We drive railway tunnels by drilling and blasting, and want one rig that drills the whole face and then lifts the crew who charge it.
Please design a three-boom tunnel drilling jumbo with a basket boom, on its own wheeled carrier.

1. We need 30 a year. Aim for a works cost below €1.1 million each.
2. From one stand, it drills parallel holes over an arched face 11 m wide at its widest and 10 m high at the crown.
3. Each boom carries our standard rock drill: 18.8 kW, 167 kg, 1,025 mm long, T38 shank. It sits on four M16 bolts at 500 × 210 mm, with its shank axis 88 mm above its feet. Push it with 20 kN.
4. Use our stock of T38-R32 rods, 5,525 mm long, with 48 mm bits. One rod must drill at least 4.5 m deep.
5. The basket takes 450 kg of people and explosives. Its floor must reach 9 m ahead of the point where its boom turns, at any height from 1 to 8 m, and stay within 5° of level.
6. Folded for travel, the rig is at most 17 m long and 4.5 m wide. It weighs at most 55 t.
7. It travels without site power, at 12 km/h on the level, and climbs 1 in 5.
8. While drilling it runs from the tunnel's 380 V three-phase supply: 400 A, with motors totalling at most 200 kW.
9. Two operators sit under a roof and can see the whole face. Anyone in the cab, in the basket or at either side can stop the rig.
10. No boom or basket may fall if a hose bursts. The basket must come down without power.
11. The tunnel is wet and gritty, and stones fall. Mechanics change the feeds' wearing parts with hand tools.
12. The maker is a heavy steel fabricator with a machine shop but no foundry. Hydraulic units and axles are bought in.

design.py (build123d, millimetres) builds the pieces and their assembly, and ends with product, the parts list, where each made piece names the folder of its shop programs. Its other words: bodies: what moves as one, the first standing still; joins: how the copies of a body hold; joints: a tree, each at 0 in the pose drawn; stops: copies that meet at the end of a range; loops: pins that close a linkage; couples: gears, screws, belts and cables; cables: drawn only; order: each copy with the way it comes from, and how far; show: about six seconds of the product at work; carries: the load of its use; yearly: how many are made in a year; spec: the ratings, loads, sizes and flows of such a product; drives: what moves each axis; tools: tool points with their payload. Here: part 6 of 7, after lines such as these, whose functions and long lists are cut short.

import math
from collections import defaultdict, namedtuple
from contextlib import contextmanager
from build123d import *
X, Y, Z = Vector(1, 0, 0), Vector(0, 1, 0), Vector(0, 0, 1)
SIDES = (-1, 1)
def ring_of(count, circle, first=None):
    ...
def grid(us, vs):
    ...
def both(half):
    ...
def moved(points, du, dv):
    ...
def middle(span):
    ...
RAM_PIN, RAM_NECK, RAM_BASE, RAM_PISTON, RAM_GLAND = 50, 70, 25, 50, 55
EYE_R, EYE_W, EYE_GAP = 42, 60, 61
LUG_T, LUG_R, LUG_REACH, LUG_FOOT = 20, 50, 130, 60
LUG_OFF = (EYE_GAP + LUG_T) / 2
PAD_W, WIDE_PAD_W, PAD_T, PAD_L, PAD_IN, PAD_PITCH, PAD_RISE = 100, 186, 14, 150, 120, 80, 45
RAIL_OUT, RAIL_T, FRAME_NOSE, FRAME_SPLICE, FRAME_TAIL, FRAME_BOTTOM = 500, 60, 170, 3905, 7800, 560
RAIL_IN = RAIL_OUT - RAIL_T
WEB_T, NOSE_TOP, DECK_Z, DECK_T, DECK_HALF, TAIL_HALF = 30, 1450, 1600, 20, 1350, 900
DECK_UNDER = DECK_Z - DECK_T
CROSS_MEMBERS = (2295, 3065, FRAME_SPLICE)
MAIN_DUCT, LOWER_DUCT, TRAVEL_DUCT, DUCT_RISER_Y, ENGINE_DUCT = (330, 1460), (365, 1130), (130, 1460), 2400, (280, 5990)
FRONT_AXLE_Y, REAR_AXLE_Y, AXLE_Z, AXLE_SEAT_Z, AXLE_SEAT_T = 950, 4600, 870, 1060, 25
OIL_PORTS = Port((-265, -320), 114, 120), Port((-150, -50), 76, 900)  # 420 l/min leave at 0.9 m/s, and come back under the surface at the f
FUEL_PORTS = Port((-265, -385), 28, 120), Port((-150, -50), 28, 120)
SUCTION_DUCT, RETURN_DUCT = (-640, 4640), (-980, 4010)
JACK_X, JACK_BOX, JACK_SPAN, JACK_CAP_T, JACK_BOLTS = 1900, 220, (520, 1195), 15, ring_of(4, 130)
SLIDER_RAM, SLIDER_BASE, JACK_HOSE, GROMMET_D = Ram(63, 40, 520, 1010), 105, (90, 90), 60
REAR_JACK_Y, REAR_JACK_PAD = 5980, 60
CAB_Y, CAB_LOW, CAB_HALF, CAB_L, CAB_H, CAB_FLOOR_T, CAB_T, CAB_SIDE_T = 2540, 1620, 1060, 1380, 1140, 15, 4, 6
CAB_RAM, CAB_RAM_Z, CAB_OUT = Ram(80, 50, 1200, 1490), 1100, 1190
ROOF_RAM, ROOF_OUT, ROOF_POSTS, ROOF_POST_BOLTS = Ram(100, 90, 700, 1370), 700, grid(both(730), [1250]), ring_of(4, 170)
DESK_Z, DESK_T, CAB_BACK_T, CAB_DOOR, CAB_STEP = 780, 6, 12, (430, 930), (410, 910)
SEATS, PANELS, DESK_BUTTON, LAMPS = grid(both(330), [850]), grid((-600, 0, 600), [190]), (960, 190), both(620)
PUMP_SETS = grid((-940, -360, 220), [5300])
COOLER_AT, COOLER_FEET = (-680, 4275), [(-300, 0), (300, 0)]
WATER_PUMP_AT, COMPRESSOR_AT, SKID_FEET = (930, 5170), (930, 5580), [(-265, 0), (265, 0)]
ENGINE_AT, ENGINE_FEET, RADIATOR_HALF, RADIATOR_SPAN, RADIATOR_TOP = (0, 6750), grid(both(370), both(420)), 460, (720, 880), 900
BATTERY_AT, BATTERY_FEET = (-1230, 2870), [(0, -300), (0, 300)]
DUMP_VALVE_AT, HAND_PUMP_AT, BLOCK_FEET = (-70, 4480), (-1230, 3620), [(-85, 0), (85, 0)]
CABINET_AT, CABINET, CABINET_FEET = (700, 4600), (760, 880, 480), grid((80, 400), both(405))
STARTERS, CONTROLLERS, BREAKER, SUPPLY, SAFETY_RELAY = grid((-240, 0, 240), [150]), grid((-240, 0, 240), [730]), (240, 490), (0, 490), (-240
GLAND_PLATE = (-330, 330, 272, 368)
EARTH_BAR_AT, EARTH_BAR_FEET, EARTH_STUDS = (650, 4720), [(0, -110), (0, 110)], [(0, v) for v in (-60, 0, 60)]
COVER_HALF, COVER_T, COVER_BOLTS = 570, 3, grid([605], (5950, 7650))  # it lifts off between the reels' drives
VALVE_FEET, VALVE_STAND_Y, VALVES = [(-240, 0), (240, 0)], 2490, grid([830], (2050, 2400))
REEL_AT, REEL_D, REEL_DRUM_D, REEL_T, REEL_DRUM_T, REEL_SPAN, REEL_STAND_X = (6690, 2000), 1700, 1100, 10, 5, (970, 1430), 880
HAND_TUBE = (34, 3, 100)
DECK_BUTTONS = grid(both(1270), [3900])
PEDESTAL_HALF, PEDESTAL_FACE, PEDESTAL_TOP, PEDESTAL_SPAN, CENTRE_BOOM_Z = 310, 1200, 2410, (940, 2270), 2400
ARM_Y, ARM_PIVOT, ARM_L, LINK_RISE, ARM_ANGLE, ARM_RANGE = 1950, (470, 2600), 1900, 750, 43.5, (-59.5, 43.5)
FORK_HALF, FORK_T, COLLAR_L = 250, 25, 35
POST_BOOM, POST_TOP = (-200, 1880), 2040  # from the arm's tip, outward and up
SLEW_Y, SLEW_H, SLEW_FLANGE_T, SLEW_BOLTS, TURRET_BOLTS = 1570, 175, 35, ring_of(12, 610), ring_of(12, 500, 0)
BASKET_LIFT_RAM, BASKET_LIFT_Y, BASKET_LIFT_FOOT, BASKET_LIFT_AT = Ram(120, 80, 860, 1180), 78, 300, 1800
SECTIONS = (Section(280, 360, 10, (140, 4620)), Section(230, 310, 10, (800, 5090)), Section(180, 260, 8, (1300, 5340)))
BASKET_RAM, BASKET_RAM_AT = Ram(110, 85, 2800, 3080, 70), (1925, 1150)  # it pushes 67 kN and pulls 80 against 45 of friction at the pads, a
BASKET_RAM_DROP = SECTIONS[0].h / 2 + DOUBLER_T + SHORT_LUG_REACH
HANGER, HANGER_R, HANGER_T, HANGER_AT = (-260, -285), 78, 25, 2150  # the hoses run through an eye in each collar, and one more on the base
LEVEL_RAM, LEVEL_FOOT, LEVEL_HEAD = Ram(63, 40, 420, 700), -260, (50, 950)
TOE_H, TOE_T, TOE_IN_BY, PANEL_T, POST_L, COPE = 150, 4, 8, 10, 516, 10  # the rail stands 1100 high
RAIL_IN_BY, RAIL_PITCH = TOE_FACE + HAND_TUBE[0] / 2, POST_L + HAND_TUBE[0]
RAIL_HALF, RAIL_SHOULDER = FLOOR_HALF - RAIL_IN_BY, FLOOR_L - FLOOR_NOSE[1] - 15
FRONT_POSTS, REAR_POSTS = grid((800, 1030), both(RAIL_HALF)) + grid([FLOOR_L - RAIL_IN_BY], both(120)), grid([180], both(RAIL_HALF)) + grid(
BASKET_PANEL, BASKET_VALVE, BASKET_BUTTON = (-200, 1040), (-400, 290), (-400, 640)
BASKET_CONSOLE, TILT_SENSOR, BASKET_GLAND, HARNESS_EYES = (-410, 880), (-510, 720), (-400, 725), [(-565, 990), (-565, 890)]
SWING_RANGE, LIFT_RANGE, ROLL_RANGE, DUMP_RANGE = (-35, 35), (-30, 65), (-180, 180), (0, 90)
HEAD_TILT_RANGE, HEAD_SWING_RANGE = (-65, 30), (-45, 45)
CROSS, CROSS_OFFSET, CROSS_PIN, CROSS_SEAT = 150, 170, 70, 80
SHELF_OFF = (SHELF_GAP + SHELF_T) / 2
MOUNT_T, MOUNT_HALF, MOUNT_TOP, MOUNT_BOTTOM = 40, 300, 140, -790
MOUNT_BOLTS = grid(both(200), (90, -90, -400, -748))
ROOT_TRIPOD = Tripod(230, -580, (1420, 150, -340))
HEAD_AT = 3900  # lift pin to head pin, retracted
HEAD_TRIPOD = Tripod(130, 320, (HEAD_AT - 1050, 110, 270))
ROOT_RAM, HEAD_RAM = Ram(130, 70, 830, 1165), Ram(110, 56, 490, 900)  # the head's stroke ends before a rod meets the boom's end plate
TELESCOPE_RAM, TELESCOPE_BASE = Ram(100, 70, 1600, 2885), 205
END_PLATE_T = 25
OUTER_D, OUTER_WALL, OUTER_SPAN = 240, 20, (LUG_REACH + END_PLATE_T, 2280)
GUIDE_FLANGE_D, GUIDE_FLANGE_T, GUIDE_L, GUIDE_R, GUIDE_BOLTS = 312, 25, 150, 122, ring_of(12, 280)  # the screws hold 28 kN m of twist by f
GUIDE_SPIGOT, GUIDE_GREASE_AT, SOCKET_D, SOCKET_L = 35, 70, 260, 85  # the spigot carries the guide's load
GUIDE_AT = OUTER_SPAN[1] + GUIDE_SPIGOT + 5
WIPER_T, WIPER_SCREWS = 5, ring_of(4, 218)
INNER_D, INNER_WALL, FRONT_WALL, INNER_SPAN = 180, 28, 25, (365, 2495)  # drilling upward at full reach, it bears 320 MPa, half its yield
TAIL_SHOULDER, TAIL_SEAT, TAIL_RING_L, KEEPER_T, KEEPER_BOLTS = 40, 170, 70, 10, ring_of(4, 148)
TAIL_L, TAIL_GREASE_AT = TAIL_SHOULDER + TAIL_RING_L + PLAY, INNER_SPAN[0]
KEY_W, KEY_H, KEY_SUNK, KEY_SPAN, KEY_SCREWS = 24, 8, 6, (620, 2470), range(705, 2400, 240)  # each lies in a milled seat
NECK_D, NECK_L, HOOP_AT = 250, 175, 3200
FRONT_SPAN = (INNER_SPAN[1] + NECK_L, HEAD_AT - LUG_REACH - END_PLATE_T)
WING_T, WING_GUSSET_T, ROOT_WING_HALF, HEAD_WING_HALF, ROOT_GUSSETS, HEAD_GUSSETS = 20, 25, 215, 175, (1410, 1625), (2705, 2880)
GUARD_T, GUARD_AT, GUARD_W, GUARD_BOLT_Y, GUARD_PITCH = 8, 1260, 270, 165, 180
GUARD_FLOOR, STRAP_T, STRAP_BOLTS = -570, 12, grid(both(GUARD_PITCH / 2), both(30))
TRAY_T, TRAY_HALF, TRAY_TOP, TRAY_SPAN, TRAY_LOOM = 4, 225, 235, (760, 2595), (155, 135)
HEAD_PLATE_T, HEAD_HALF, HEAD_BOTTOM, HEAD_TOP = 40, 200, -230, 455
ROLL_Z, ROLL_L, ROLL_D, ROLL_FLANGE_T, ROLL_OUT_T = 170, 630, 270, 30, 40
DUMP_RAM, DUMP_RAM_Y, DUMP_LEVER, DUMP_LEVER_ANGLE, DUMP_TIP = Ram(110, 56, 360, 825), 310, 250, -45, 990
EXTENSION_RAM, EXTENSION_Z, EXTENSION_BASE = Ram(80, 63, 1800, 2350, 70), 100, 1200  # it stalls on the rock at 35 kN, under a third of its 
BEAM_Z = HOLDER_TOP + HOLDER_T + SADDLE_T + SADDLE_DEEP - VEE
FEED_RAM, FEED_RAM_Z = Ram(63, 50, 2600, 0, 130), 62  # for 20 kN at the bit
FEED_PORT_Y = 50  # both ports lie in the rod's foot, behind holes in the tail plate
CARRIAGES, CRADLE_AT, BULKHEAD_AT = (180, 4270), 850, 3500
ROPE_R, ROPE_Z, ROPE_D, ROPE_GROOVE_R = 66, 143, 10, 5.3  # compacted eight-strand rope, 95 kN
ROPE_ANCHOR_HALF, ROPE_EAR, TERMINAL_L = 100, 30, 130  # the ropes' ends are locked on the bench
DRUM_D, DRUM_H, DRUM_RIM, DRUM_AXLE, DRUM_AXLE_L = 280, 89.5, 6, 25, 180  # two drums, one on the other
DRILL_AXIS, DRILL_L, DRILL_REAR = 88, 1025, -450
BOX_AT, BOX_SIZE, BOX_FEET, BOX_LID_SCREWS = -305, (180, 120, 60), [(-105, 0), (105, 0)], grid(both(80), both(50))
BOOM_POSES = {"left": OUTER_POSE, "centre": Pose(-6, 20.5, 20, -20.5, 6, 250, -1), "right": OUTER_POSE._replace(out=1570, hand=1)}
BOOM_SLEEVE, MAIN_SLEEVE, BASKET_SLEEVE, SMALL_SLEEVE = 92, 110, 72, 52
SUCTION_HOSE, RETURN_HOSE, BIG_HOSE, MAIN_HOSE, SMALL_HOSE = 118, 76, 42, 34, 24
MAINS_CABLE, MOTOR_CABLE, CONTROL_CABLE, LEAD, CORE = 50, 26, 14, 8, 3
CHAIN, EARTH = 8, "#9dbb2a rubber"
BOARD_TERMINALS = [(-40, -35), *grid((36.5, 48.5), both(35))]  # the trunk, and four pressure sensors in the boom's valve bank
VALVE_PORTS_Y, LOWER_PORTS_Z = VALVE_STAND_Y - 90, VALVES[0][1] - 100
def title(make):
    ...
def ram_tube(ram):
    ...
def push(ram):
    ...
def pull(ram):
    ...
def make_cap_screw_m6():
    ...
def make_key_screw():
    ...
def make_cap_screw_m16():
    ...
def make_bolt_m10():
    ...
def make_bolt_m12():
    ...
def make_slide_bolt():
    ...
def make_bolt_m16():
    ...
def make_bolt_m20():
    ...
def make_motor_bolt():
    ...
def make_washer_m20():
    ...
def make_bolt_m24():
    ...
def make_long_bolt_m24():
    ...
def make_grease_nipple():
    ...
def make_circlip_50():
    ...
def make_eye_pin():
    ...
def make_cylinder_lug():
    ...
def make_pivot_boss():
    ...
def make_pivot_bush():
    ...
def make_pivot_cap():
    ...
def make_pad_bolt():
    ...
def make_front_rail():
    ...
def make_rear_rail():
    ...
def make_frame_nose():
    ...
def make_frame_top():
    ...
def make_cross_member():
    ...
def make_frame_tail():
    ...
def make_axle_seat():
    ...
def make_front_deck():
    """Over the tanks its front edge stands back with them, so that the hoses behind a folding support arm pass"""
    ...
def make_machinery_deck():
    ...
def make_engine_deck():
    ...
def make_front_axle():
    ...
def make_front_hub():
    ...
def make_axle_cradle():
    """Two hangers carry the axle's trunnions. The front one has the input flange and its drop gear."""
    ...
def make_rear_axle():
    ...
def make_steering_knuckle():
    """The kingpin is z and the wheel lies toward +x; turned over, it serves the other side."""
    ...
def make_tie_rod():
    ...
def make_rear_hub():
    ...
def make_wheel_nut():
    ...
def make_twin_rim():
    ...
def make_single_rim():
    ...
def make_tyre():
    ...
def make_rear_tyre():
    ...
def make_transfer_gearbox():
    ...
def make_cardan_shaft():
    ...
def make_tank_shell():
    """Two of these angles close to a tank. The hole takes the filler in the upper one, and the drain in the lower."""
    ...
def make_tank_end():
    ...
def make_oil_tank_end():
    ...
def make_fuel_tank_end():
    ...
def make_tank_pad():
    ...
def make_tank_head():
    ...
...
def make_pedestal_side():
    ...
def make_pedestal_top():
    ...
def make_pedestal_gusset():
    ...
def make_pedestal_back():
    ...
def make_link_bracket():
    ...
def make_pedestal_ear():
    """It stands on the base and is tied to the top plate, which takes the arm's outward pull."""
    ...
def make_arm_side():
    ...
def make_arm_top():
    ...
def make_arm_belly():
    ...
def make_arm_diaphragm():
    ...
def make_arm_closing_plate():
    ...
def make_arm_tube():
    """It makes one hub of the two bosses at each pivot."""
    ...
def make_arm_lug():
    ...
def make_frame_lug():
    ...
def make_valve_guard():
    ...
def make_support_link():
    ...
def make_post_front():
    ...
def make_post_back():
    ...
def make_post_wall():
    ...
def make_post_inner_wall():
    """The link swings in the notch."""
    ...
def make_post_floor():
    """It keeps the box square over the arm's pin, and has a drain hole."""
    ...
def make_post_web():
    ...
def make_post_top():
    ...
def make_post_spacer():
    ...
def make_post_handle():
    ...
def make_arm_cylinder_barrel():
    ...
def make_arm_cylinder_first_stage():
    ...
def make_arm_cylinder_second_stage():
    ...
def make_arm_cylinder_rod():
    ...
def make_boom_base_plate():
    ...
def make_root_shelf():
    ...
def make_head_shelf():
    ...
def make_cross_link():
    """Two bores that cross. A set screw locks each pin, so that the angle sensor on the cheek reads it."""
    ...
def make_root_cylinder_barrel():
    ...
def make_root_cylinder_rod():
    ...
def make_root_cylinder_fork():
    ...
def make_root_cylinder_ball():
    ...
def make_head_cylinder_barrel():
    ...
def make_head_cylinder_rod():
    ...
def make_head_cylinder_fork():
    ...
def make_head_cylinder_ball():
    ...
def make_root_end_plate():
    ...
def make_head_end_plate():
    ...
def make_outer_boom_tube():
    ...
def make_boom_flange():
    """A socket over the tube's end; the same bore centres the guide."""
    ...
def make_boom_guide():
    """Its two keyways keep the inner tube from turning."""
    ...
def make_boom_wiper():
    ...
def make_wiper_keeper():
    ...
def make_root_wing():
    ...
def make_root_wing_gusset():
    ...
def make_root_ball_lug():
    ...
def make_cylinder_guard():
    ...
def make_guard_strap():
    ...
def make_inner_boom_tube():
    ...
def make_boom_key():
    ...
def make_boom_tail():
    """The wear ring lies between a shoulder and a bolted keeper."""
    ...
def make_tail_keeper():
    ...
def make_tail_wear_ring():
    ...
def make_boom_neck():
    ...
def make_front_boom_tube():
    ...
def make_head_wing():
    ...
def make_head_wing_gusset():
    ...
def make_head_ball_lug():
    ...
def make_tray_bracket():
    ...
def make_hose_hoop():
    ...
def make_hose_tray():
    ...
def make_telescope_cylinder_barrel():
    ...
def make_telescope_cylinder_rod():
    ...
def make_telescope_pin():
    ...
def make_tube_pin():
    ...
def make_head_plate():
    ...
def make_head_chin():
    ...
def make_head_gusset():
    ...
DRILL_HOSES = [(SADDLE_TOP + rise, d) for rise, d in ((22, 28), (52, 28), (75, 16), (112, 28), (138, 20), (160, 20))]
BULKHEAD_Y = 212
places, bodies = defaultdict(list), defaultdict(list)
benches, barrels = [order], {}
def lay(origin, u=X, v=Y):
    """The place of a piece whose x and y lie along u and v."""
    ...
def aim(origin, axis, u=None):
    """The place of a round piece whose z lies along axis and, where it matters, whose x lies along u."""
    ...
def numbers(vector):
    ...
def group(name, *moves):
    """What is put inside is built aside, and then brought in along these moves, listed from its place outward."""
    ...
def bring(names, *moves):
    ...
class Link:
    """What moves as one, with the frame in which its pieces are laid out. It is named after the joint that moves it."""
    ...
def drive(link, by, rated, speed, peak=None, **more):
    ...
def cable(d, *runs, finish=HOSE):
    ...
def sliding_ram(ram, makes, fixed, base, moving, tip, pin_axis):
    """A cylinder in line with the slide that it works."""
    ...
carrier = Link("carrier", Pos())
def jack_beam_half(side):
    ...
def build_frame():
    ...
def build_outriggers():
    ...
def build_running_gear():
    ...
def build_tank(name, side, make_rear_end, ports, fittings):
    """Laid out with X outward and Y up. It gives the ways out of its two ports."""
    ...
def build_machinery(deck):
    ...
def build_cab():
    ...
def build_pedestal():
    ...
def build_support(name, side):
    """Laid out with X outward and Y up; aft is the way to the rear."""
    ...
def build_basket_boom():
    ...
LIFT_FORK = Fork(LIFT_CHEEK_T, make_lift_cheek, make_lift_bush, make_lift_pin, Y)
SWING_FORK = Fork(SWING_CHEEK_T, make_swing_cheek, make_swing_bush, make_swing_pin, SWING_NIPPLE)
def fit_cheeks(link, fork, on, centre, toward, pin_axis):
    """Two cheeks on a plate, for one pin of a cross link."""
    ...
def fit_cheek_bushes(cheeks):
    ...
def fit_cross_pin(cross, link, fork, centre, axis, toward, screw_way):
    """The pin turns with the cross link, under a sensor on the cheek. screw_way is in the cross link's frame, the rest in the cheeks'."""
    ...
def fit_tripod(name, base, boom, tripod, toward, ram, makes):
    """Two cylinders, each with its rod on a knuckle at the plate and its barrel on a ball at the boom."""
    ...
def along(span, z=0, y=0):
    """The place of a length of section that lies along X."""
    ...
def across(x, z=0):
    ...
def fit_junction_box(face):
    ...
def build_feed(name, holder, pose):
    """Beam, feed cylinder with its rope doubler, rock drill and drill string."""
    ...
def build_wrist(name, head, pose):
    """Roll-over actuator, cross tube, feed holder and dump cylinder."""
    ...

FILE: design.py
def build_drill_boom(name, support, x, face, z):
    """A whole boom, whose base plate is bolted to the support's face at y = face."""
    pose = BOOM_POSES[name]
    base = support.at(support.frame.inverse() * lay((x, face - MOUNT_T - LUG_REACH, z), -Y, X))
    swing = base.hinge(f"{name} boom swing", (0, 0, 0), Z, pose.swing, SWING_RANGE)
    outer = swing.hinge(f"{name} boom lift", (CROSS_OFFSET, 0, 0), -Y, pose.lift, LIFT_RANGE)
    inner = outer.slide(f"{name} telescope", (GUIDE_AT, 0, 0), X, pose.out, (0, TELESCOPE_RAM.stroke))
    tilt = inner.hinge(f"{name} head tilt", (HEAD_AT, 0, 0), -Y, pose.tilt, HEAD_TILT_RANGE)
    head = tilt.hinge(f"{name} head swing", (CROSS_OFFSET, 0, 0), Z, pose.turn, HEAD_SWING_RANGE)
    origin = (0, 0, 0)

    with group(f"{name} base plate", base.way(X * 400)):
        back = base.put(make_boom_base_plate, across(-LUG_REACH - MOUNT_T / 2))
        cheeks = fit_cheeks(base, SWING_FORK, back, origin, X, Z)
        for dz in both(SHELF_OFF):
            base.put(make_root_shelf, lay((0, 0, ROOT_TRIPOD.drop + dz), Y, X), X * 300, weld=back)
        fit_cheek_bushes(cheeks)
        box = base.at(across(-LUG_REACH, BOX_AT))
        fit_junction_box(box)
    base.screw(make_bolt_m24, [(-LUG_REACH, *p) for p in MOUNT_BOLTS], X)
    swing.put(make_cross_link, Pos(), X * 300)
    sensors = [fit_cross_pin(swing, base, SWING_FORK, origin, Z, X, Y)]

    with group(f"{name} outer boom", outer.way(X * 400)):
        tube = outer.put(make_outer_boom_tube, along(OUTER_SPAN))
        end = outer.put(make_root_end_plate, across(LUG_REACH + END_PLATE_T / 2), X * -100, weld=tube)
        cheeks = fit_cheeks(outer, LIFT_FORK, end, origin, -X, Y)
        outer.put(make_boom_flange, aim((GUIDE_AT, 0, 0), -X, Y), X * 100, weld=tube)
        wing = outer.put(make_root_wing, lay((0, 0, -(OUTER_D + WING_T) / 2), Y, X), Z * -100, weld=tube)
        for dy, side in grid(both(LUG_OFF), SIDES):
            outer.put(make_root_ball_lug, lay((ROOT_TRIPOD.ball[0], side * (ROOT_TRIPOD.ball[1] + dy), ROOT_TRIPOD.ball[2]), X, Z), Z * -300, weld=wing)
        for x, side in grid(ROOT_GUSSETS, SIDES):
            outer.put(make_root_wing_gusset, lay(X * x, Y * side, Z), Y * side * 250, weld=[tube, wing])
        fit_cheek_bushes(cheeks)
    sensors.append(fit_cross_pin(swing, outer, LIFT_FORK, origin, Y, -X, -Z))
    rod_eye = (TELESCOPE_BASE + TELESCOPE_RAM.closed, 0, 0)
    ram = bring(sliding_ram(TELESCOPE_RAM, (make_telescope_cylinder_barrel, make_telescope_cylinder_rod), outer, (TELESCOPE_BASE, 0, 0), inner, rod_eye, Y), outer.way(X * 2300))
    outer.plain_pin((TELESCOPE_BASE, 0, 0), Y, make_telescope_pin, OUTER_D)
    drive(inner, ram, pull(TELESCOPE_RAM), 150, push(TELESCOPE_RAM))

    with group(f"{name} inner boom", inner.way(X * 3000)):
        tube = inner.put(make_inner_boom_tube, along(INNER_SPAN))
        inner.put(make_boom_tail, aim((INNER_SPAN[0], 0, 0), -X, Y), X * -100, weld=tube)
        neck = inner.put(make_boom_neck, aim((INNER_SPAN[1], 0, 0), X), X * 100, weld=tube)
        bracket = inner.put(make_tray_bracket, across(INNER_SPAN[1] + 60), X * 300, weld=neck)
        front = inner.put(make_front_boom_tube, along(FRONT_SPAN), X * 100, weld=neck)
        inner.put(make_hose_hoop, across(HOOP_AT), X * 600, weld=front)
        end = inner.put(make_head_end_plate, across(FRONT_SPAN[1] + END_PLATE_T / 2), X * 100, weld=front)
        cheeks = fit_cheeks(inner, LIFT_FORK, end, (HEAD_AT, 0, 0), X, Y)
        wing = inner.put(make_head_wing, lay((HEAD_TRIPOD.ball[0], 0, (INNER_D + WING_T) / 2), Y, X), Z * 100, weld=front)
        for dy, side in grid(both(LUG_OFF), SIDES):
            inner.put(make_head_ball_lug, lay((HEAD_TRIPOD.ball[0], side * (HEAD_TRIPOD.ball[1] + dy), HEAD_TRIPOD.ball[2]), X, Z), Z * 300, weld=wing)
        for x, side in grid(HEAD_GUSSETS, SIDES):
            inner.put(make_head_wing_gusset, lay(X * x, Y * side, -Z), Y * side * 250, weld=[front, wing])
        inner.put(make_hose_tray, along(TRAY_SPAN), Z * 300, weld=bracket)
        fit_cheek_bushes(cheeks)
        for side in SIDES:
            top = side * (INNER_D / 2 + KEY_H)
            inner.put(make_boom_key, lay((middle(KEY_SPAN), top - side * (KEY_H + KEY_SUNK) / 2, 0), Y * side, Z), Y * side * 200)
            inner.screw(make_key_screw, [(x, top, 0) for x in KEY_SCREWS], Y * side)
        with group(f"{name} boom guide", outer.way(X * -2350)):
            outer.put(make_boom_guide, across(GUIDE_AT))
            mouth = outer.at(across(GUIDE_AT + GUIDE_L))
            mouth.put(make_boom_wiper, Pos(0, 0, WIPER_T / 2), Z * 50)
            mouth.put(make_wiper_keeper, Pos(0, 0, WIPER_T + COVER_T / 2), Z * 50)
            mouth.screw(make_cap_screw_m6, [(*p, WIPER_T + COVER_T) for p in WIPER_SCREWS], Z)
        inner.put(make_tail_wear_ring, aim((INNER_SPAN[0] - TAIL_SHOULDER, 0, 0), -X), X * -100)
        inner.put(make_tail_keeper, aim((INNER_SPAN[0] - TAIL_L - KEEPER_T / 2, 0, 0), -X, Y), X * -50)
        inner.screw(make_bolt_m10, [(INNER_SPAN[0] - TAIL_L - KEEPER_T, *p) for p in KEEPER_BOLTS], -X)
    outer.nipple((GUIDE_AT + GUIDE_GREASE_AT, 0, -GUIDE_R), -Z)
    outer.nipple((TAIL_GREASE_AT, 0, -OUTER_D / 2), -Z)
    for u, v in GUIDE_BOLTS:
        outer.screw(make_cap_screw_m16, [(GUIDE_AT + GUIDE_FLANGE_T, u, v)], X, 60, Y * (math.copysign(170, u) - u), Z * -400)
    inner.plain_pin(rod_eye, Y, make_tube_pin, INNER_D)

    rams = fit_tripod(f"{name} root", base, outer, ROOT_TRIPOD, 1, ROOT_RAM, (make_root_cylinder_barrel, make_root_cylinder_rod, make_root_cylinder_fork, make_root_cylinder_ball))
    # Both cylinders work both axes: opposite strokes swing, equal strokes lift. Each drive names one
    # Levers in m: for the swing at 35 degrees, where the feed's thrust asks 78 kN m; for the lift at 25 degrees and level.
    # At 65 degrees of lift they are 0.11 and 0.24, and each cylinder carries 190 of its 280 kN.
    drive(swing, rams[0], (push(ROOT_RAM) + pull(ROOT_RAM)) * 0.18, 6, **{"with": outer.name})
    drive(outer, rams[1], 2 * push(ROOT_RAM) * 0.47, 5, 2 * push(ROOT_RAM) * 0.56, **{"with": swing.name})
    for side in SIDES:
        outer.put(make_cylinder_guard, lay((GUARD_AT, 0, 0), Y * side, Z), Y * side * 400)
        outer.screw(make_bolt_m12, [(GUARD_AT + dx, side * GUARD_BOLT_Y, GUARD_T - OUTER_D / 2) for dx in both(GUARD_PITCH / 2)], Z, 40)
    strap = outer.at(Pos(GUARD_AT, 0, GUARD_FLOOR - (GUARD_T + STRAP_T) / 2))
    strap.put(make_guard_strap, Pos(), Z * -100)
    strap.screw(make_pad_bolt, [(*p, -STRAP_T / 2) for p in STRAP_BOLTS], -Z)

    tilt.put(make_cross_link, lay((CROSS_OFFSET, 0, 0), -X, -Y), X * 300)
    sensors.append(fit_cross_pin(tilt, inner, LIFT_FORK, (HEAD_AT, 0, 0), Y, X, -Z))
    with group(f"{name} head", head.way(X * 400)):
        front = head.put(make_head_plate, across(LUG_REACH + HEAD_PLATE_T / 2))
        cheeks = fit_cheeks(head, SWING_FORK, front, origin, -X, Z)
        for dz in both(SHELF_OFF):
            head.put(make_head_shelf, lay((0, 0, HEAD_TRIPOD.drop + dz), Y, -X), X * -300, weld=front)
        chin = head.put(make_head_chin, lay((LUG_REACH, 0, HEAD_BOTTOM + 17.5), Y, -X), X * -300, weld=front)
        for y in both(HEAD_HALF - 20):
            head.put(make_head_gusset, lay((LUG_REACH, y, HEAD_BOTTOM + 25), -X, Z), X * -300, weld=[front, chin])
        fit_cheek_bushes(cheeks)
    sensors.append(fit_cross_pin(tilt, head, SWING_FORK, origin, -Z, -X, -Y))
    rams = fit_tripod(f"{name} head", head, inner, HEAD_TRIPOD, -1, HEAD_RAM, (make_head_cylinder_barrel, make_head_cylinder_rod, make_head_cylinder_fork, make_head_cylinder_ball))
    drive(tilt, rams[0], 2 * pull(HEAD_RAM) * 0.27, 8, 2 * pull(HEAD_RAM) * 0.31, **{"with": head.name})
    drive(head, rams[1], 2 * pull(HEAD_RAM) * 0.12, 8, **{"with": tilt.name})
    roll, holder = build_wrist(name, head, pose)
    beam, runner, cradle = build_feed(name, holder, pose)
    return DrillBoom(pose, base, outer, inner, head, roll, holder, beam, runner, cradle, box, sensors)


DrillBoom = namedtuple("DrillBoom", "pose base outer inner head roll holder beam runner cradle box sensors")


decks = build_frame()
sliders = build_outriggers()
build_pedestal()
supports = {"left": build_support("left", -1), "right": build_support("right", 1)}
rear_axle = build_running_gear()
oil_ports = build_tank("oil tank", -1, make_oil_tank_end, OIL_PORTS, (make_suction_port, make_return_port))
fuel_ports = build_tank("fuel tank", 1, make_fuel_tank_end, FUEL_PORTS, (make_fuel_port, make_fuel_port))
cabinet = build_machinery(decks[1])
cab, roof = build_cab()
basket_boom = build_basket_boom()
booms = {"centre": build_drill_boom("centre", carrier, 0, PEDESTAL_FACE, CENTRE_BOOM_Z)}
for boom_name, support in supports.items():
    boom_root = support.post.point(POST_BOOM)
    booms[boom_name] = build_drill_boom(boom_name, support.post, boom_root.X, ARM_Y - FORK_HALF - FORK_T, boom_root.Z)


# ---------------------------------------------------------------- hoses, ropes and cables

def side_by_side(d, count, route):
    """The ways of hoses that lie together round a route."""
    spots, spoke, strands = [Vector(p) for _, p in route], Vector(1, 1, 1), [[] for _ in range(count)]
    for k, spot in enumerate(spots):
        way = (spots[min(k + 1, len(spots) - 1)] - spots[max(k - 1, 0)]).normalized()
        spoke = (spoke - way * spoke.dot(way)).normalized()
        for strand, (u, v) in zip(strands, ring_of(count, d / math.sin(math.pi / count))):
            strand.append([route[k][0], numbers(spot + spoke * u + way.cross(spoke) * v)])
    return strands


def into_valve(tube, ram, side):
    """Into the side of a cylinder's load-holding valve."""
    top = ram_tube(ram) / 2 + 18
    return tube.via((220, side * 100, top), (220, side * 30, top))


def up_the_support(support, side):
    """From the valve bank on an arm, behind the arm and the post, and over the post's top."""
    arm, post, valve, aft = support
    hand = -aft.Z
    out = side * hand
    return (valve.via((out * 110, hand * 100, 90), (out * 110 + 20, hand * 260, 80)) + arm.via(*[Vector(x, y - out * 48) + aft * back for x, y, back in ((1000, -130, 330), (1720, -190, 350))])
            + post.via(*[Vector(x + out * spread, rise) + aft * back for x, spread, rise, back in ((70, 48, 400, 355), (-110, 150, 1950, 385), (POST_BOOM[0], 280, 2170, 190))]))


def hose_feed(boom):
    """Two ropes double the cylinder's stroke, and the drill's hoses roll over the drum."""
    beam, runner, cradle, hand = boom.beam, boom.runner, boom.cradle, boom.pose.hand

    def wrap(x, end, r, z):
        return [point for u, v in ((0, -1), (1, 0), (0, 1)) for point in runner.heading((x + end * u * r, hand * v * r, z), (-end * v, hand * u, 0))]
    for x, end in zip(CARRIAGES, SIDES):
        sheave = wrap(x, end, ROPE_R, ROPE_Z)
        cable(ROPE_D, beam.heading((BULKHEAD_AT + end * (ROPE_ANCHOR_HALF + TERMINAL_L), -hand * ROPE_R, ROPE_Z), X * end), sheave[:2], finish="steel")
        cable(ROPE_D, sheave[1:], cradle.heading((CRADLE_AT + end * (ROPE_ANCHOR_HALF + TERMINAL_L), hand * ROPE_R, ROPE_Z), X * -end), finish="steel")
    for z, d in DRILL_HOSES:
        cable(d, beam.heading((BULKHEAD_AT, -hand * BULKHEAD_Y, z), -X), runner.heading((CARRIAGES[0] + 250, -hand * BULKHEAD_Y, z), -X),
              wrap(CARRIAGES[0], -1, (DRUM_D + d) / 2 + 3, z), cradle.heading((CRADLE_AT + DRILL_REAR + 60, hand * 145, z), X))


def hose_wrist(name, boom, arrivals):
    """Both sleeves pass the roll bracket in slack loops, on the side away from the feed, and end on the roll axis. Half a turn either way only twists them."""
    head, roll, holder, beam, hand = boom.head, boom.roll, boom.holder, boom.beam, boom.pose.hand
    tee, fan = roll.via((560, -hand * 30, 50)), roll.via((640, -hand * 20, -60))
    # As sleeves, the loops stand wider than the single hoses that they gather
    slack = {-hand: head.via((540, -hand * 270, 60), (880, -hand * 340, 20), (1180, -hand * 290, 90)) + tee,
             hand: head.via((440, hand * 230, -40), (620, hand * 40, -130), (850, -hand * 180, -160), (1200, -hand * 200, -90)) + fan}
    for side in SIDES:
        cable(BOOM_SLEEVE, arrivals[side], slack[side])
    sag = fan + roll.via((820, hand * 100, -260), (1020, hand * 190, -330), (1150, hand * 170, -160))
    for hose, (z, d) in zip(side_by_side(DRILL_HOSES[0][1], len(DRILL_HOSES), sag), DRILL_HOSES):
        rise = BEAM_Z + z
        cable(d, hose, holder.via((rise + 360, -hand * 400, 0), (rise + 100, -hand * 320, rise - 100)), beam.via(*[(BULKHEAD_AT + x, -hand * BULKHEAD_Y, z) for x in (300, 0)]))
    beside, ports = beam.via((200, -hand * 200, 60)), {side: beam.via(*[(x, side * FEED_PORT_Y, FEED_RAM_Z) for x in (-45, 0)]) for side in SIDES}
    bight = holder.via((420, -hand * 450, -340), (440, -hand * 350, -590))  # it pays out as the feed is dumped
    ends = [bight + holder.via((630, -hand * 310, -560), (700, -hand * 450, -200)) + into_valve(barrels[f"{name} dump"], DUMP_RAM, -hand),
            bight + holder.via((700, -hand * 250, -640), (1370, -hand * 60, -130), (1430, 0, 30), (EXTENSION_BASE + EYE_R, 0, EXTENSION_Z)),
            holder.via((430, -hand * 400, -330), (-150, -hand * 260, -330), (-800, -hand * 220, 40)) + beside + beam.via((-120, -hand * 150, FEED_RAM_Z)) + ports[-hand]]
    cable(SMALL_HOSE, beside, beam.via((-130, -hand * 160, 20), (-170, -hand * 20, 30)), ports[hand])  # the feed's return stroke
    for end in ends:  # to the dump, extension and feed cylinders and their length sensors
        cable(MAIN_HOSE, tee, end)
        cable(LEAD, head.via((480, -hand * ROLL_D / 2, ROLL_Z)), slack[-hand], end)

def wire_sensors(boom, inward, outward, telescope):
    """The bus lies in the sleeves: from the valve bank to the box, and from plug to plug out to the roll-over's encoder."""
    base, box = boom.base, boom.box
    plugs = [sensor.via((0, 70, 26), (0, 115, 26)) for sensor in boom.sensors]
    gland = box.via((0, -48, 36))
    cable(LEAD, inward, base.via((-70, -300, -300)), box.via((0, -110, 36), (0, -75, 36)), gland)
    for x, y in BOARD_TERMINALS:
        cable(CORE, gland, box.via((x * 0.8, y * 1.2, 38), (x, y, 24)))
    cable(LEAD, box.via((-40, 35, 24), (0, 50, 36), (0, 85, 36)), base.via((-85, 150, -195), (-60, 175, 0), (-30, 160, 150)), plugs[0][::-1])
    cable(LEAD, plugs[0], base.via((-10, 195, 175), (0, 230, 240), (35, 185, 285)), boom.outer.via((0, 150, 215)), plugs[1][::-1])
    cable(LEAD, plugs[1], boom.outer.via((150, 90, 220)), telescope)
    cable(LEAD, plugs[1], boom.outer.via((90, 230, 100)), outward, plugs[2][::-1])
    cable(LEAD, plugs[2], boom.inner.via((HEAD_AT - 10, 160, -200), (HEAD_AT - 10, 235, -240)), boom.head.via((-85, 275, -165), (-45, 205, -125)), plugs[3][::-1])
    cable(LEAD, plugs[3], boom.head.via((-10, 160, -110), (60, 225, -60), (190, 235, -40), (400, 200, 130), (480, ROLL_D / 2, ROLL_Z)))


def hose_drill_boom(name, boom):
    base, outer, inner, head, hand = boom.base, boom.outer, boom.inner, boom.head, boom.pose.hand
    at_root, runs, trunks = {}, {}, {}
    telescope = outer.via(*[(TELESCOPE_BASE + 30, 0, z) for z in (200, 130, 30)])
    for side in SIDES:
        if name in supports:
            at_root[side], branch = base.via((-60, side * 290, 230)), outer.via((700, side * 290, -30))
            root = up_the_support(supports[name], side) + at_root[side] + branch + outer.via((1300, side * 360, -130), (1750, side * 300, -90))
        else:  # retracted, the slack hangs under the boom
            at_root[side], branch = carrier.via((side * 420, 1180, 2130)), outer.via((480, side * 260, 50))
            root = carrier.via((side * 690, VALVE_PORTS_Y, LOWER_PORTS_Z), (side * 600, 2330, 1780), (side * 520, 2100, 1760), (side * 530, 1700, 1800)) + at_root[side] + base.via((260, side * 420, -400))
            root += outer.via((250, side * 440, -800), (700, side * 440, -1130), (1130, side * 440, -1050), (1150, side * 440, -620), (620, side * 420, -260)) + branch
        neck, wrist, chin = inner.via((2720, side * 250, 100)), inner.via((3700, side * (250 if side == hand else 300), 0)), head.via((150, side * 275, 70))
        tray = inner.via(*[(x, side * TRAY_LOOM[0], TRAY_LOOM[1]) for x in TRAY_SPAN])
        trunk = trunks[side] = root + [point + [numbers(inner.way(X))] for point in tray] + neck + inner.via((HOOP_AT, side * 265, 45)) + wrist + chin
        cable(MAIN_HOSE, branch, outer.via((900, side * 320, -430)), into_valve(barrels[f"{name} root", side], ROOT_RAM, side))
        cable(SMALL_HOSE, neck, inner.via((2930, side * 320, 290)), into_valve(barrels[f"{name} head", side], HEAD_RAM, side))
        at = trunk.index(*at_root[side])
        runs[side] = trunk[:at + 1] if side < 0 else trunk[at + 1:trunk.index(*wrist) + 1]
        if side == hand:
            cable(SMALL_HOSE, chin, head.via((330, side * 230, 200), (480, side * 140, 325), (485, side * 26, 328)))  # roll-over
        else:
            cable(SMALL_HOSE, at_root[side], outer.via((170, side * 310, 170), (370, side * 220, 230), (TELESCOPE_BASE + 110, side * 70, 310)), telescope)
    hose_wrist(name, boom, trunks)
    hose_feed(boom)
    wire_sensors(boom, runs[-1], runs[1], telescope)


def hose_basket_boom():
    turret, base, second, fly, deck = basket_boom
    hub, fan, (y, z) = turret.via((0, 0, 100)), fly.via((SECTIONS[2].span[1] - 150, -345, -170)), BASKET_VALVE
    supply = carrier.via((-655, VALVE_PORTS_Y, VALVES[1][1] - 100), (-520, 2420, 2210), (-100, 2400, 2000), (0, 2150, 1950), (0, SLEW_Y + 100, 2050))
    eyes = [link.heading((x, *HANGER), X) for link, x in ((base, HANGER_AT), (base, SECTIONS[0].span[1] - 20), (second, SECTIONS[1].span[1] - 20))]
    # The sleeve slides through the fairleads. A bight holds the spare metre for full reach; retracted, it hangs in loops between them
    bight = base.via((420, -300, -650), (520, -320, -1020), (900, -320, -1200), (1330, -310, -1000), (1700, -280, -450))
    cable(BASKET_SLEEVE, supply, turret.via((0, 0, -200)), hub, turret.via((80, -70, 310), (220, -215, 480)), bight, eyes[0], base.via((3400, -270, -340)), eyes[1],
          second.via((3500, -280, -570)), eyes[2], fly.via((3900, -330, -400)), fan)
    for side, d in zip(SIDES, (SMALL_HOSE, LEAD)):  # the slewing motor and its encoder
        way = [(250, -90, -450), (360, -60, -360), (365, -20, -20), (300, 115, 95), (200, 275, 95), (120, 300, 95)]
        cable(d, supply[:-1], carrier.via(*[(side * x, SLEW_Y + back, PEDESTAL_TOP + rise) for x, back, rise in way]))
    for side, spread in grid(SIDES, (40, 105, 170)):
        cable(MAIN_HOSE, fan, deck.via((-170, y + side * spread, -10), (-240, y + side * spread * 0.7, z - 190 + spread), (-150, y + side * 50, z - 130 + spread)))
    behind, gland = deck.via((-200, y, 600)), deck.via((-40, *BASKET_GLAND), (30, *BASKET_GLAND))
    cable(CONTROL_CABLE, fan, deck.via((-200, y, -40)), behind, gland)  # 24 V, the bus and both stop channels
    for end in ((38, BASKET_BUTTON[0], BASKET_BUTTON[1] + 34), (70, y, BASKET_CONSOLE[1] - 84)):
        cable(LEAD, gland[1:], deck.via(end))
    cable(LEAD, behind, deck.via((-40, TILT_SENSOR[0], TILT_SENSOR[1] - 100), (-20, TILT_SENSOR[0], TILT_SENSOR[1] - 45)))
    tip, outer_cylinder = SECTIONS[2].span[1], base.at(Pos(BASKET_RAM_AT[0], 0, -BASKET_RAM_DROP))
    runs = [(MAIN_HOSE, hub + turret.via((110, side * 100, 300), (280, side * 200, 400)) + base.via((560, side * 220, -880), (1050, side * 230, -830)) + into_valve(barrels[f"{name} basket cylinder"], BASKET_LIFT_RAM, side))
            for side, name in zip(SIDES, ("left", "right"))]
    runs += [(BIG_HOSE, hub + turret.via((90, 80, 330), (220, 210, 500)) + base.via((480, 270, -560), (850, 240, -400), (1250, 200, -130), (1750, 200, -150)) + into_valve(outer_cylinder, BASKET_RAM, 1)),
             (SMALL_HOSE, fan + fly.via((tip + 20, -170, -250), (tip + 65, -10, -175), (tip + 30, 0, -95), (tip - 40, 0, -85), (BASKET_RAM_AT[1] + BASKET_RAM.closed + EYE_R, 0, -PAD_RISE))),
             (SMALL_HOSE, deck.via((-90, y + 100, z + 170), (-170, -220, 560), (-290, -100, 680)) + barrels["levelling cylinder"].via((220, 0, -130), (220, 0, -ram_tube(LEVEL_RAM) / 2)))]
    for d, run in runs:  # each cylinder's hoses, and the lead of its length sensor
        cable(d, run)
        cable(LEAD, run)


def hose_support(name, side, riser):
    arm, post, valve, aft = supports[name]
    cable(BASKET_SLEEVE, riser, carrier.via((side * 370, 2300, 2250), (side * 400, 2300, 2720)), valve.via((-230, side * 300, 90), (0, side * 220, 90), (0, side * 100, 90)))
    sleeve = up_the_support(supports[name], side)
    cable(BIG_HOSE, sleeve[3:4], post.via(*[Vector(p) + aft * 305 for p in ((250, -220), (410, -30), (350, 190))]), sleeve[4:5])  # flushing water takes the wider bend
    for end, way in (("front", -1), ("rear", 1)):
        drop = carrier.via((side * (800 + 25 * way), VALVE_PORTS_Y, LOWER_PORTS_Z), (side * (700 + 25 * way), 2290, 1720), (side * 560, 2215, 1400), (side * 545, ARM_Y + way * 40 + 60, 1000))
        cable(SMALL_HOSE, drop, barrels[f"{name} {end} arm cylinder"].via((150, 0, -81)))


def hose_jacks(side):
    half, slider = jack_beam_half(side), sliders[side]
    front, (x, z), (duct_x, duct_z) = -side, JACK_HOSE, LOWER_DUCT
    drop, rear = carrier.via((side * 400, 2450, 1300)), carrier.via((side * duct_x, FRAME_SPLICE + 60, duct_z))
    cable(SMALL_SLEEVE, carrier.via((side * 900, VALVE_PORTS_Y, LOWER_PORTS_Z), (side * 700, 2420, 1730), (side * 390, 2440, 1680), (side * 375, 2440, 1520)), drop,
          carrier.via(*[(side * duct_x, y, duct_z) for y in (2650, CROSS_MEMBERS[1] - 100)]), rear)
    forward = carrier.via((side * duct_x, 2330, duct_z), (side * duct_x, 2100, duct_z), (side * 200, 950, 1200)) + half.via((x, side * 190, z), (x, front * 100, z), (x + 5, front * 175, z), (x + 110, front * 225, z))
    sag = half.via((500, front * 205, 50), (850, front * 205, -60)) + slider.via((780, front * 205, -150), (1150, front * 205, -70), (1290, front * 200, 200))
    top = Link(slider.name, Pos(side * JACK_X, 0, JACK_SPAN[1]))
    cable(BIG_HOSE, drop, forward, sag, top.via((-side * 90, -170, 20), (-side * 20, -60, 120), (0, 0, 2 * JACK_CAP_T), (0, 0, 0)))
    cable(SMALL_HOSE, half.via((x, side * 100, z), (x + 45, side * 25, 85), (SLIDER_BASE + RAM_NECK + RAM_BASE, 0, ram_tube(SLIDER_RAM) / 2)))
    rear_x, outside = side * (RAIL_OUT + REAR_JACK_PAD + JACK_BOX / 2), carrier.via((side * 650, 5600, 1430))
    cable(MAIN_HOSE, rear, carrier.via((side * 390, 4100, 1280), (side * 560, 4170, 1330), (side * 700, 4310, 1400), (side * 740, 4600, 1440)), outside, carrier.via((rear_x, REAR_JACK_Y - 30, 1370), (rear_x, REAR_JACK_Y, JACK_SPAN[1])))
    cable(SMALL_HOSE, outside, carrier.via((side * 880, 5900, 1500), (side * 925, 6000, 1640), (side * 740, 6450, 1720), (side * 720, REEL_AT[0], REEL_AT[1] - 124)))
    cable(SMALL_HOSE, rear, carrier.via((side * 320, 4420, 1150)), rear_axle.via((side * 300, -20, 230), (side * 300, 0, 115)))  # steering on the right, brakes on the left
    if side > 0:
        cable(SMALL_HOSE, rear, carrier.via((200, 4050, 1180), (ram_tube(CAB_RAM) / 2, CAB_Y + CAB_L + LUG_REACH, 1220)))
    else:
        cable(SMALL_HOSE, forward[2:3], carrier.via((-300, FRONT_AXLE_Y, AXLE_Z + 135)))


def from_gear(spot, shift, lane=None):
    """From a terminal of the switchgear, out through the cabinet's gland plate; lane: between the devices of the middle row."""
    (u, v), gland = spot, middle(GLAND_PLATE[2:])
    face = v + math.copysign(84, gland - v)
    inside = [(u + shift, face, 35), (lane, face - 50, 45), (lane, gland + 70, 45)] if lane else [(u + shift, face, 90)]
    u = lane or u + shift
    return cabinet.via(*inside, (u, gland, 10), (u, gland, -70))


def hose_carrier():
    """Pressure and return between the pumps and the valve banks; suction, fuel, travel drive, water and air."""
    wells = {}
    for side, name in zip(SIDES, ("left", "right")):
        x, z = side * MAIN_DUCT[0], MAIN_DUCT[1]
        wells[side], riser = carrier.via((115 + side * 200, 4320, 1750)), carrier.via((x, DUCT_RISER_Y - 20, 1800))
        cable(MAIN_SLEEVE, wells[side], carrier.via((115 + side * 200, 4260, 1530), *[(x, y, z) for y in (4010, 3800, 2800)], (x, DUCT_RISER_Y + 20, DECK_UNDER - 20)), riser)
        cable(RETURN_HOSE, wells[side], carrier.via((COOLER_AT[0] + 560, COOLER_AT[1], DECK_Z + 280 + side * 45), (COOLER_AT[0] + 450, COOLER_AT[1], DECK_Z + 300 + side * 45)))
        for u, v in VALVES:
            cable(SMALL_SLEEVE, riser, carrier.via((side * 450, VALVE_PORTS_Y, v - 60), (side * (u - 218), VALVE_PORTS_Y, v)))
        hose_support(name, side, riser)
        hose_jacks(side)
    x, y = SUCTION_DUCT
    suction = carrier.via((-600, 4000, 900), (-570, 4300, 1160), (-595, 4560, 1380), (x, y, DECK_UNDER), (x - 10, y + 10, 1690), (x - 10, y + 10, 1880))
    cable(SUCTION_HOSE, oil_ports[0], suction)
    inlets = [carrier.via((u + math.copysign(110, x - u), y + 10, 1880)) for u, _ in PUMP_SETS]
    for inlet in inlets[:2]:
        cable(RETURN_HOSE, suction[-1:], inlet)
    cable(RETURN_HOSE, suction[-2:-1], carrier.via((-250, y + 10, 1680), (-40, y + 10, 1830)), inlets[2])
    for x, y in PUMP_SETS:
        cable(BIG_HOSE, carrier.via((x, y - 780, DECK_Z + 370), (x + 40, y - 850, DECK_Z + 400), (x / 3 + 130, y - 870, DECK_Z + 400)), wells[1 if x > 0 else -1])
    x, y = RETURN_DUCT
    cable(RETURN_HOSE, oil_ports[1], carrier.via((-880, 3960, 1330), (x, y, DECK_UNDER), (x - 20, y + 50, 1760), (x - 30, COOLER_AT[1] - 90, DECK_Z + 255)))
    cable(SMALL_HOSE, carrier.via((DUMP_VALVE_AT[0], DUMP_VALVE_AT[1] - 45, DECK_Z + 60), (DUMP_VALVE_AT[0], 4370, 1690)), wells[-1])
    cable(MAIN_HOSE, carrier.via((HAND_PUMP_AT[0] + 40, HAND_PUMP_AT[1] - 110, 1650), (-1100, 3420, 1640), (-1088, 3200, 1630), (-1088, 2700, 1630), (-1095, 2570, 1640), (-1170, 2490, 1700),
                                 (-1160, VALVE_PORTS_Y, 2200), (-1048, VALVE_PORTS_Y, VALVES[1][1] - 45)))  # from the ground, the hand pump brings the basket down
    x, y = ENGINE_DUCT
    for port, gap in zip(fuel_ports, (0, 30)):
        cable(SMALL_HOSE, port, carrier.via((640 + gap, 3950, 950 + 8 * gap), (560, 4090 + gap, 1350), (RAIL_IN - 10, 4120 + gap, 1380), (x + 60 - gap, 4400, 1420), (x + 60 - gap, y - 200, 1450),
                                            (x + 60, y - gap, DECK_Z), (x + 20, 6060 - gap, 1950), (180 - gap, ENGINE_AT[1] - 520, 2150)))
    cable(SMALL_SLEEVE, carrier.via((120, y, 1900), (x - 30, y, 1800), (x - 20, y - 20, 1550), (200, 5600, 1400), *[(TRAVEL_DUCT[0], v, TRAVEL_DUCT[1]) for v in (4000, 2950)], (80, 2600, 1440), (40, 2520, 1345)))
    to_tank = carrier.via((100, 5700, 1300), (-300, 4350, 1370), (-420, 4140, 1380), (-570, 4085, 1330)) + suction[1:2]
    for d, dy, onward in ((BIG_HOSE, 60, to_tank), (MAIN_HOSE, -65, carrier.via((x, 5600, 1500), (315, 4260, 1530)))):  # the engine's boom pump: suction, pressure
        cable(d, carrier.via((85, y + dy, 1815), (x - 30, y + dy, 1720), (x, y + dy, 1530)), onward)
    cable(BIG_HOSE, carrier.via((-750, REEL_AT[0] - 124, REEL_AT[1]), (-750, 6300, 2100), (-750, 5950, 2400), (-730, 5700, 2400), (520, 5200, 2280), (700, 5170, 1980), (WATER_PUMP_AT[0] - 95, WATER_PUMP_AT[1], 1950)))
    cable(MAIN_HOSE, carrier.via((WATER_PUMP_AT[0] - 95, WATER_PUMP_AT[1], 1830), (640, 5080, 1900), (560, 4800, 2200), (-200, 4400, 2220), (-400, COOLER_AT[1], DECK_Z + 400)))
    cable(SMALL_HOSE, carrier.via((COMPRESSOR_AT[0] - 235, COMPRESSOR_AT[1], DECK_Z + 650), (580, 5450, 2250), (590, 5000, 1750), (480, 4500, 1720)), wells[1])
    return wells


def wire_carrier(wells):
    # 380 V: slip ring, breaker, starters, motors
    cable(MAINS_CABLE, from_gear(BREAKER, 0), carrier.via((560, 4950, 2200), (650, 5400, 2460), (750, 5750, 2440), (750, 5950, 2400), (750, 6300, 2100), (750, REEL_AT[0] - 124, REEL_AT[1])))
    for starter, (x, y) in zip(STARTERS, PUMP_SETS):
        cable(MOTOR_CABLE, cabinet.via((BREAKER[0] + 45, BREAKER[1] - 84, 125), (middle((BREAKER[0], starter[0])) + 45, 320, 200 - starter[0] / 6), (starter[0] + 45, starter[1] + 84, 140)))
        cable(MOTOR_CABLE, from_gear(starter, -60), carrier.via((500, CABINET_AT[1] + starter[0], 2130), (x + 120, y - 430 + starter[0] / 6, 2210), (x, y - 250, DECK_Z + 580)))
    for starter, (x, y), half, z in zip(STARTERS[1:], (WATER_PUMP_AT, COMPRESSOR_AT), (145, 235), (2200, 2000)):
        cable(CONTROL_CABLE, from_gear(starter, 65), carrier.via((610, y - 130, z - 50), (x - half, y, z)))

    # Earth: the trailing cable's earth cores, the motors' and the cabinet's body meet on the bar, which is bolted to bare deck
    studs = [carrier.via((*spot, DECK_Z + 90), (*spot, DECK_Z + 30)) for spot in moved(EARTH_STUDS, *EARTH_BAR_AT)]
    for source, stud in zip((cabinet.via((-20, 160, 0), (0, 150, -40)), from_gear(STARTERS[1], 20), from_gear(BREAKER, 50)), studs):
        cable(CONTROL_CABLE, source, stud, finish=EARTH)

    # 24 V: supply, battery, controllers, stop buttons, cab
    for a, b, z0, z1 in [(BREAKER, SUPPLY, 165, 155), (SUPPLY, SAFETY_RELAY, 155, 130), *[(SUPPLY, spot, 155, 75) for spot in CONTROLLERS], *[(SAFETY_RELAY, spot, 130, 185) for spot in STARTERS],
                         *[(SAFETY_RELAY, spot, 130, 75) for spot in CONTROLLERS]]:
        cable(LEAD, cabinet.via((*a, z0), (Vector(a) + Vector(b)) / 2 + Z * 260, (*b, z1)))
    for side, controller in zip(SIDES, CONTROLLERS[::2]):
        cable(CONTROL_CABLE, from_gear(controller, 0, side * 125), carrier.via((450, 4420, 1950)), wells[side])
    x, z = TRAVEL_DUCT[0] - 30, TRAVEL_DUCT[1] + 18
    under_deck = from_gear(CONTROLLERS[0], 30, -110) + carrier.via((430, 4400, 1900), (150, 4280, 1540))  # steering angle, gear change and brake pressure
    cable(LEAD, under_deck, carrier.via((220, 4450, 1200)), rear_axle.via((250, -10, 200), (250, 0, 115)))
    forward = under_deck + carrier.via(*[(x, y, z) for y in (4060, 3800, 3150, 2900)])
    cable(LEAD, forward, carrier.via((0, 2650, 1355)))
    cable(LEAD, forward, carrier.via((-200, 2500, 1380), *[(20 - LOWER_DUCT[0], y, LOWER_DUCT[1] + 20) for y in (2380, 2220)], (-250, 1200, 1150), (-250, FRONT_AXLE_Y, AXLE_Z + 135)))
    battery = carrier.via((BATTERY_AT[0] + 60, BATTERY_AT[1] + 270, DECK_Z + 400), (-1110, 3900, 2100), (-1050, 4200, 2150))
    cable(CONTROL_CABLE, battery, carrier.via((-600, 4450, 2280), (400, 4550, 2200)), from_gear(SUPPLY, 20)[::-1])
    cable(MOTOR_CABLE, battery, carrier.via((-800, 4900, 2300), (-350, 5750, 2320), (-340, 6100, 2100), (-230, 6350, 1950)))
    for x in both(30):
        cable(LEAD, from_gear(SAFETY_RELAY, x / 5), carrier.via((450, 4380, 2120), (DUMP_VALVE_AT[0] + x, 4530, 2080), (DUMP_VALVE_AT[0] + x, DUMP_VALVE_AT[1], DECK_Z + 150)))
    for source, gap in ((from_gear(SAFETY_RELAY, 18), 0), (from_gear(CONTROLLERS[2], -30, 110), 15)):  # the engine's stop input, and its bus
        cable(LEAD, source, carrier.via((500, 4800, 2300), (-280 - gap, 5700, 2350), (-280 - gap, 5900, 2340), (-120 - gap, ENGINE_AT[1] - 480, 2300)))
    for (x, y), side in zip(DECK_BUTTONS, SIDES):
        cable(LEAD, from_gear(SAFETY_RELAY, side * 12), carrier.via((560, 4230, 1800), (560 + side * 90, 4125, 1700), (400 + side * 400, 4115, 1640), (side * 950, 4110, 1630), (x, y + 130, 1630), (x, y + 34, 1630)))
    foot, knee = cab.via((950, CAB_L - 120, 110)), cab.via((960, 480, 200))
    slack = carrier.via((760, 4060, 2150))
    cable(CONTROL_CABLE, from_gear(CONTROLLERS[1], 0, 105), carrier.via((620, 4200, 2100)), slack)
    cable(LEAD, from_gear(SAFETY_RELAY, 0), carrier.via((640, 4200, 2080)), slack)
    cable(SMALL_HOSE, wells[1], carrier.via((540, 4200, 2000)), slack)
    cable(BIG_HOSE, slack, cab.via((930, CAB_L + 130, 0), (950, CAB_L + 30, 120)), foot, knee)
    for x, y in PANELS:
        cable(LEAD, knee, cab.via((x + 150, 420, DESK_Z - 80), (x, 390, DESK_Z + 30), (x, y + 130, DESK_Z + 30)))
    cable(LEAD, knee, cab.via((DESK_BUTTON[0], 400, DESK_Z + 10), (DESK_BUTTON[0], DESK_BUTTON[1] + 34, DESK_Z + 30)))
    for x, (u, v) in zip(LAMPS, ROOF_POSTS):
        cable(CONTROL_CABLE, foot, cab.via((860, v - 130, 80), (u + 100, v - 130, 60), (u, v - ram_tube(ROOF_RAM) / 2, 60)))
        beside = u - math.copysign(80, u)
        cable(LEAD, cab.via((u + 100, v - 130, 60), (beside, v - 100, 400), (beside, v, 900), (beside, v, 1100)), roof.via((beside, v - 20, -300), (beside, v - 150, -60), (x, 130, -10), (x, 120, 30)))


def chain_entries():
    """Snap-hooked chains close both sides of the basket, and the cab's doorway."""
    gap = (REAR_POSTS[0][0] + HAND_TUBE[0] / 2, FRONT_POSTS[0][0] - HAND_TUBE[0] / 2)
    entries = [(basket_boom.deck, [Vector(x, y, z) for x in gap]) for y, z in grid(both(RAIL_HALF), (POST_L - 20, RAIL_PITCH + POST_L - 20))]
    for link, (a, b) in [*entries, (cab, [Vector(CAB_HALF - CAB_SIDE_T / 2, y, CAB_H - 60) for y in CAB_DOOR])]:
        cable(CHAIN, link.via(a, (a + b) / 2 - Z * 50, b), finish="zinc steel")


chain_entries()
wire_carrier(hose_carrier())
hose_basket_boom()
for boom_name, drill_boom in booms.items():
    hose_drill_boom(boom_name, drill_boom)


def copies(make):
    piece = make()
    return [place * piece for place in places[title(make)]]


if __name__ == "__main__":
    assembly = Compound(children=[
        *copies(make_cross_member),  # Cross member
        *copies(make_front_rail),  # Front rail
        *copies(make_rear_rail),  # Rear rail
        *copies(make_cylinder_lug),  # Cylinder lug
        *copies(make_frame_nose),  # Frame nose
        *copies(make_frame_tail),  # Frame tail
        *copies(make_frame_top),  # Frame top
        *copies(make_jack_beam_keel),  # Jack beam keel
        *copies(make_axle_seat),  # Axle seat
        *copies(make_rear_jack_pad),  # Rear jack pad
        *copies(make_jack_housing),  # Jack housing
        *copies(make_jack_cap),  # Jack cap
        *copies(make_jack_beam_sleeve),  # Jack beam sleeve
        *copies(make_hose_grommet),  # Hose grommet
        *copies(make_jack_beam_gusset),  # Jack beam gusset
        *copies(make_lashing_lug),  # Lashing lug
        *copies(make_sleeve_collar),  # Sleeve collar
        *copies(make_mudguard),  # Mudguard
        *copies(make_front_deck),  # Front deck
        *copies(make_machinery_deck),  # Machinery deck
        *copies(make_engine_deck),  # Engine deck
        *copies(make_cab_mast),  # Cab mast
        *copies(make_valve_stand),  # Valve stand
        *copies(make_reel_stand),  # Reel stand
        *copies(make_guide_arm),  # Guide arm
        *copies(make_cable_guide),  # Cable guide
        *copies(make_ladder_stringer),  # Ladder stringer
        *copies(make_ladder_step),  # Ladder step
        *copies(make_upper_ladder),  # Upper ladder
        *copies(make_ladder_rung),  # Ladder rung
        *copies(make_slider_cylinder_barrel),  # Slider cylinder barrel
        *copies(make_slider_cylinder_rod),  # Slider cylinder rod
        *copies(make_sleeve_pin),  # Sleeve pin
        *copies(make_circlip_50),  # Circlip 50
        *copies(make_jack_slider),  # Jack slider
        *copies(make_stub_pin),  # Stub pin
        *copies(make_jack_barrel),  # Jack barrel
        *copies(make_jack_rod),  # Jack rod
        *copies(make_front_jack_foot),  # Front jack foot
        *copies(make_bolt_m16),  # Bolt m16
        *copies(make_rear_jack_foot),  # Rear jack foot
        *copies(make_pedestal_base),  # Pedestal base
        *copies(make_pedestal_side),  # Pedestal side
        *copies(make_pedestal_top),  # Pedestal top
        *copies(make_link_bracket),  # Link bracket
        *copies(make_pedestal_front),  # Pedestal front
        *copies(make_pedestal_back),  # Pedestal back
        *copies(make_pedestal_gusset),  # Pedestal gusset
        *copies(make_pedestal_ear),  # Pedestal ear
        *copies(make_pin_collar),  # Pin collar
        *copies(make_keeper_collar),  # Keeper collar
        *copies(make_pin_keeper),  # Pin keeper
        *copies(make_bolt_m24),  # Bolt m24
        *copies(make_arm_belly),  # Arm belly
        *copies(make_arm_diaphragm),  # Arm diaphragm
        *copies(make_arm_closing_plate),  # Arm closing plate
        *copies(make_arm_tube),  # Arm tube
        *copies(make_arm_lug),  # Arm lug
        *copies(make_frame_lug),  # Frame lug
        *copies(make_arm_side),  # Arm side
        *copies(make_arm_top),  # Arm top
        *copies(make_pivot_boss),  # Pivot boss
        *copies(make_valve_guard),  # Valve guard
        *copies(make_pivot_bush),  # Pivot bush
        *copies(make_grease_nipple),  # Grease nipple
        *copies(make_valve_bank),  # Valve bank
        *copies(make_dump_valve),  # Dump valve
        *copies(make_lowering_pump),  # Lowering pump
        *copies(make_bolt_m10),  # Bolt m10
        *copies(make_arm_pin),  # Arm pin
        *copies(make_pivot_cap),  # Pivot cap
        *copies(make_arm_cylinder_barrel),  # Arm cylinder barrel
        *copies(make_arm_cylinder_first_stage),  # Arm cylinder first stage
        *copies(make_arm_cylinder_second_stage),  # Arm cylinder second stage
        *copies(make_arm_cylinder_rod),  # Arm cylinder rod
        *copies(make_eye_pin),  # Eye pin
        *copies(make_support_link),  # Support link
        *copies(make_link_pin),  # Link pin
        *copies(make_post_wall),  # Post wall
        *copies(make_post_front),  # Post front
        *copies(make_post_back),  # Post back
        *copies(make_post_web),  # Post web
        *copies(make_post_top),  # Post top
        *copies(make_post_handle),  # Post handle
        *copies(make_post_spacer),  # Post spacer
        *copies(make_post_floor),  # Post floor
        *copies(make_post_inner_wall),  # Post inner wall
        *copies(make_transfer_gearbox),  # Transfer gearbox
        *copies(make_bolt_m20),  # Bolt m20
        *copies(make_motor_bolt),  # Motor bolt
        *copies(make_washer_m20),  # Washer m20
        *copies(make_front_axle),  # Front axle
        *copies(make_rear_axle),  # Rear axle
        *copies(make_steering_knuckle),  # Steering knuckle
        *copies(make_front_hub),  # Front hub
        *copies(make_axle_cradle),  # Axle cradle
        *copies(make_rear_hub),  # Rear hub
        *copies(make_wheel_nut),  # Wheel nut
        *copies(make_tie_rod),  # Tie rod
        *copies(make_cardan_shaft),  # Cardan shaft
        *copies(make_bolt_m12),  # Bolt m12
        *copies(make_slide_bolt),  # Slide bolt
        *copies(make_twin_rim),  # Twin rim
        *copies(make_tyre),  # Tyre
        *copies(make_rear_tyre),  # Rear tyre
        *copies(make_single_rim),  # Single rim
        *copies(make_tank_shell),  # Tank shell
        *copies(make_tank_end),  # Tank end
        *copies(make_oil_tank_end),  # Oil tank end
        *copies(make_fuel_tank_end),  # Fuel tank end
        *copies(make_tank_head),  # Tank head
        *copies(make_drain_boss),  # Drain boss
        *copies(make_suction_port),  # Suction port
        *copies(make_return_port),  # Return port
        *copies(make_fuel_port),  # Fuel port
        *copies(make_tank_hatch),  # Tank hatch
        *copies(make_tank_pad),  # Tank pad
        *copies(make_long_bolt_m24),  # Long bolt m24
        *copies(make_hood_frame),  # Hood frame
        *copies(make_hood_back),  # Hood back
        *copies(make_earth_bar),  # Earth bar
        *copies(make_cap_screw_m6),  # Cap screw m6
        *copies(make_key_screw),  # Key screw
        *copies(make_pump_set),  # Pump set
        *copies(make_oil_cooler),  # Oil cooler
        *copies(make_water_pump),  # Water pump
        *copies(make_compressor),  # Compressor
        *copies(make_diesel_engine),  # Diesel engine
        *copies(make_tailpipe),  # Tailpipe
        *copies(make_tailpipe_flange),  # Tailpipe flange
        *copies(make_battery_box),  # Battery box
        *copies(make_switch_cabinet),  # Switch cabinet
        *copies(make_motor_starter),  # Motor starter
        *copies(make_controller),  # Controller
        *copies(make_main_breaker),  # Main breaker
        *copies(make_power_supply),  # Power supply
        *copies(make_safety_relay),  # Safety relay
        *copies(make_cabinet_front),  # Cabinet front
        *copies(make_hood_roof),  # Hood roof
        *copies(make_hood_beam),  # Hood beam
        *copies(make_hinge_pin_half),  # Hinge pin half
        *copies(make_hinge_socket_half),  # Hinge socket half
        *copies(make_door_strut_tube),  # Door strut tube
        *copies(make_door_strut_rod),  # Door strut rod
        *copies(make_hood_door),  # Hood door
        *copies(make_door_end),  # Door end
        *copies(make_engine_cover),  # Engine cover
        *copies(make_engine_hatch),  # Engine hatch
        *copies(make_weld_nut),  # Weld nut
        *copies(make_wing_screw),  # Wing screw
        *copies(make_radiator_baffle),  # Radiator baffle
        *copies(make_engine_grille),  # Engine grille
        *copies(make_stop_button),  # Stop button
        *copies(make_reel_drive),  # Reel drive
        *copies(make_reel_hub),  # Reel hub

        *copies(make_reel_drum),  # Reel drum
        *copies(make_inner_reel_flange),  # Inner reel flange
        *copies(make_outer_reel_flange),  # Outer reel flange
        *copies(make_water_hose),  # Water hose
        *copies(make_trailing_cable),  # Trailing cable
        *copies(make_cab_floor),  # Cab floor
        *copies(make_cab_side),  # Cab side
        *copies(make_cab_entry_side),  # Cab entry side
        *copies(make_cab_front),  # Cab front
        *copies(make_cab_back),  # Cab back
        *copies(make_roof_stay),  # Roof stay
        *copies(make_control_desk),  # Control desk
        *copies(make_mast_sleeve),  # Mast sleeve
        *copies(make_operator_panel),  # Operator panel
        *copies(make_seat),  # Seat
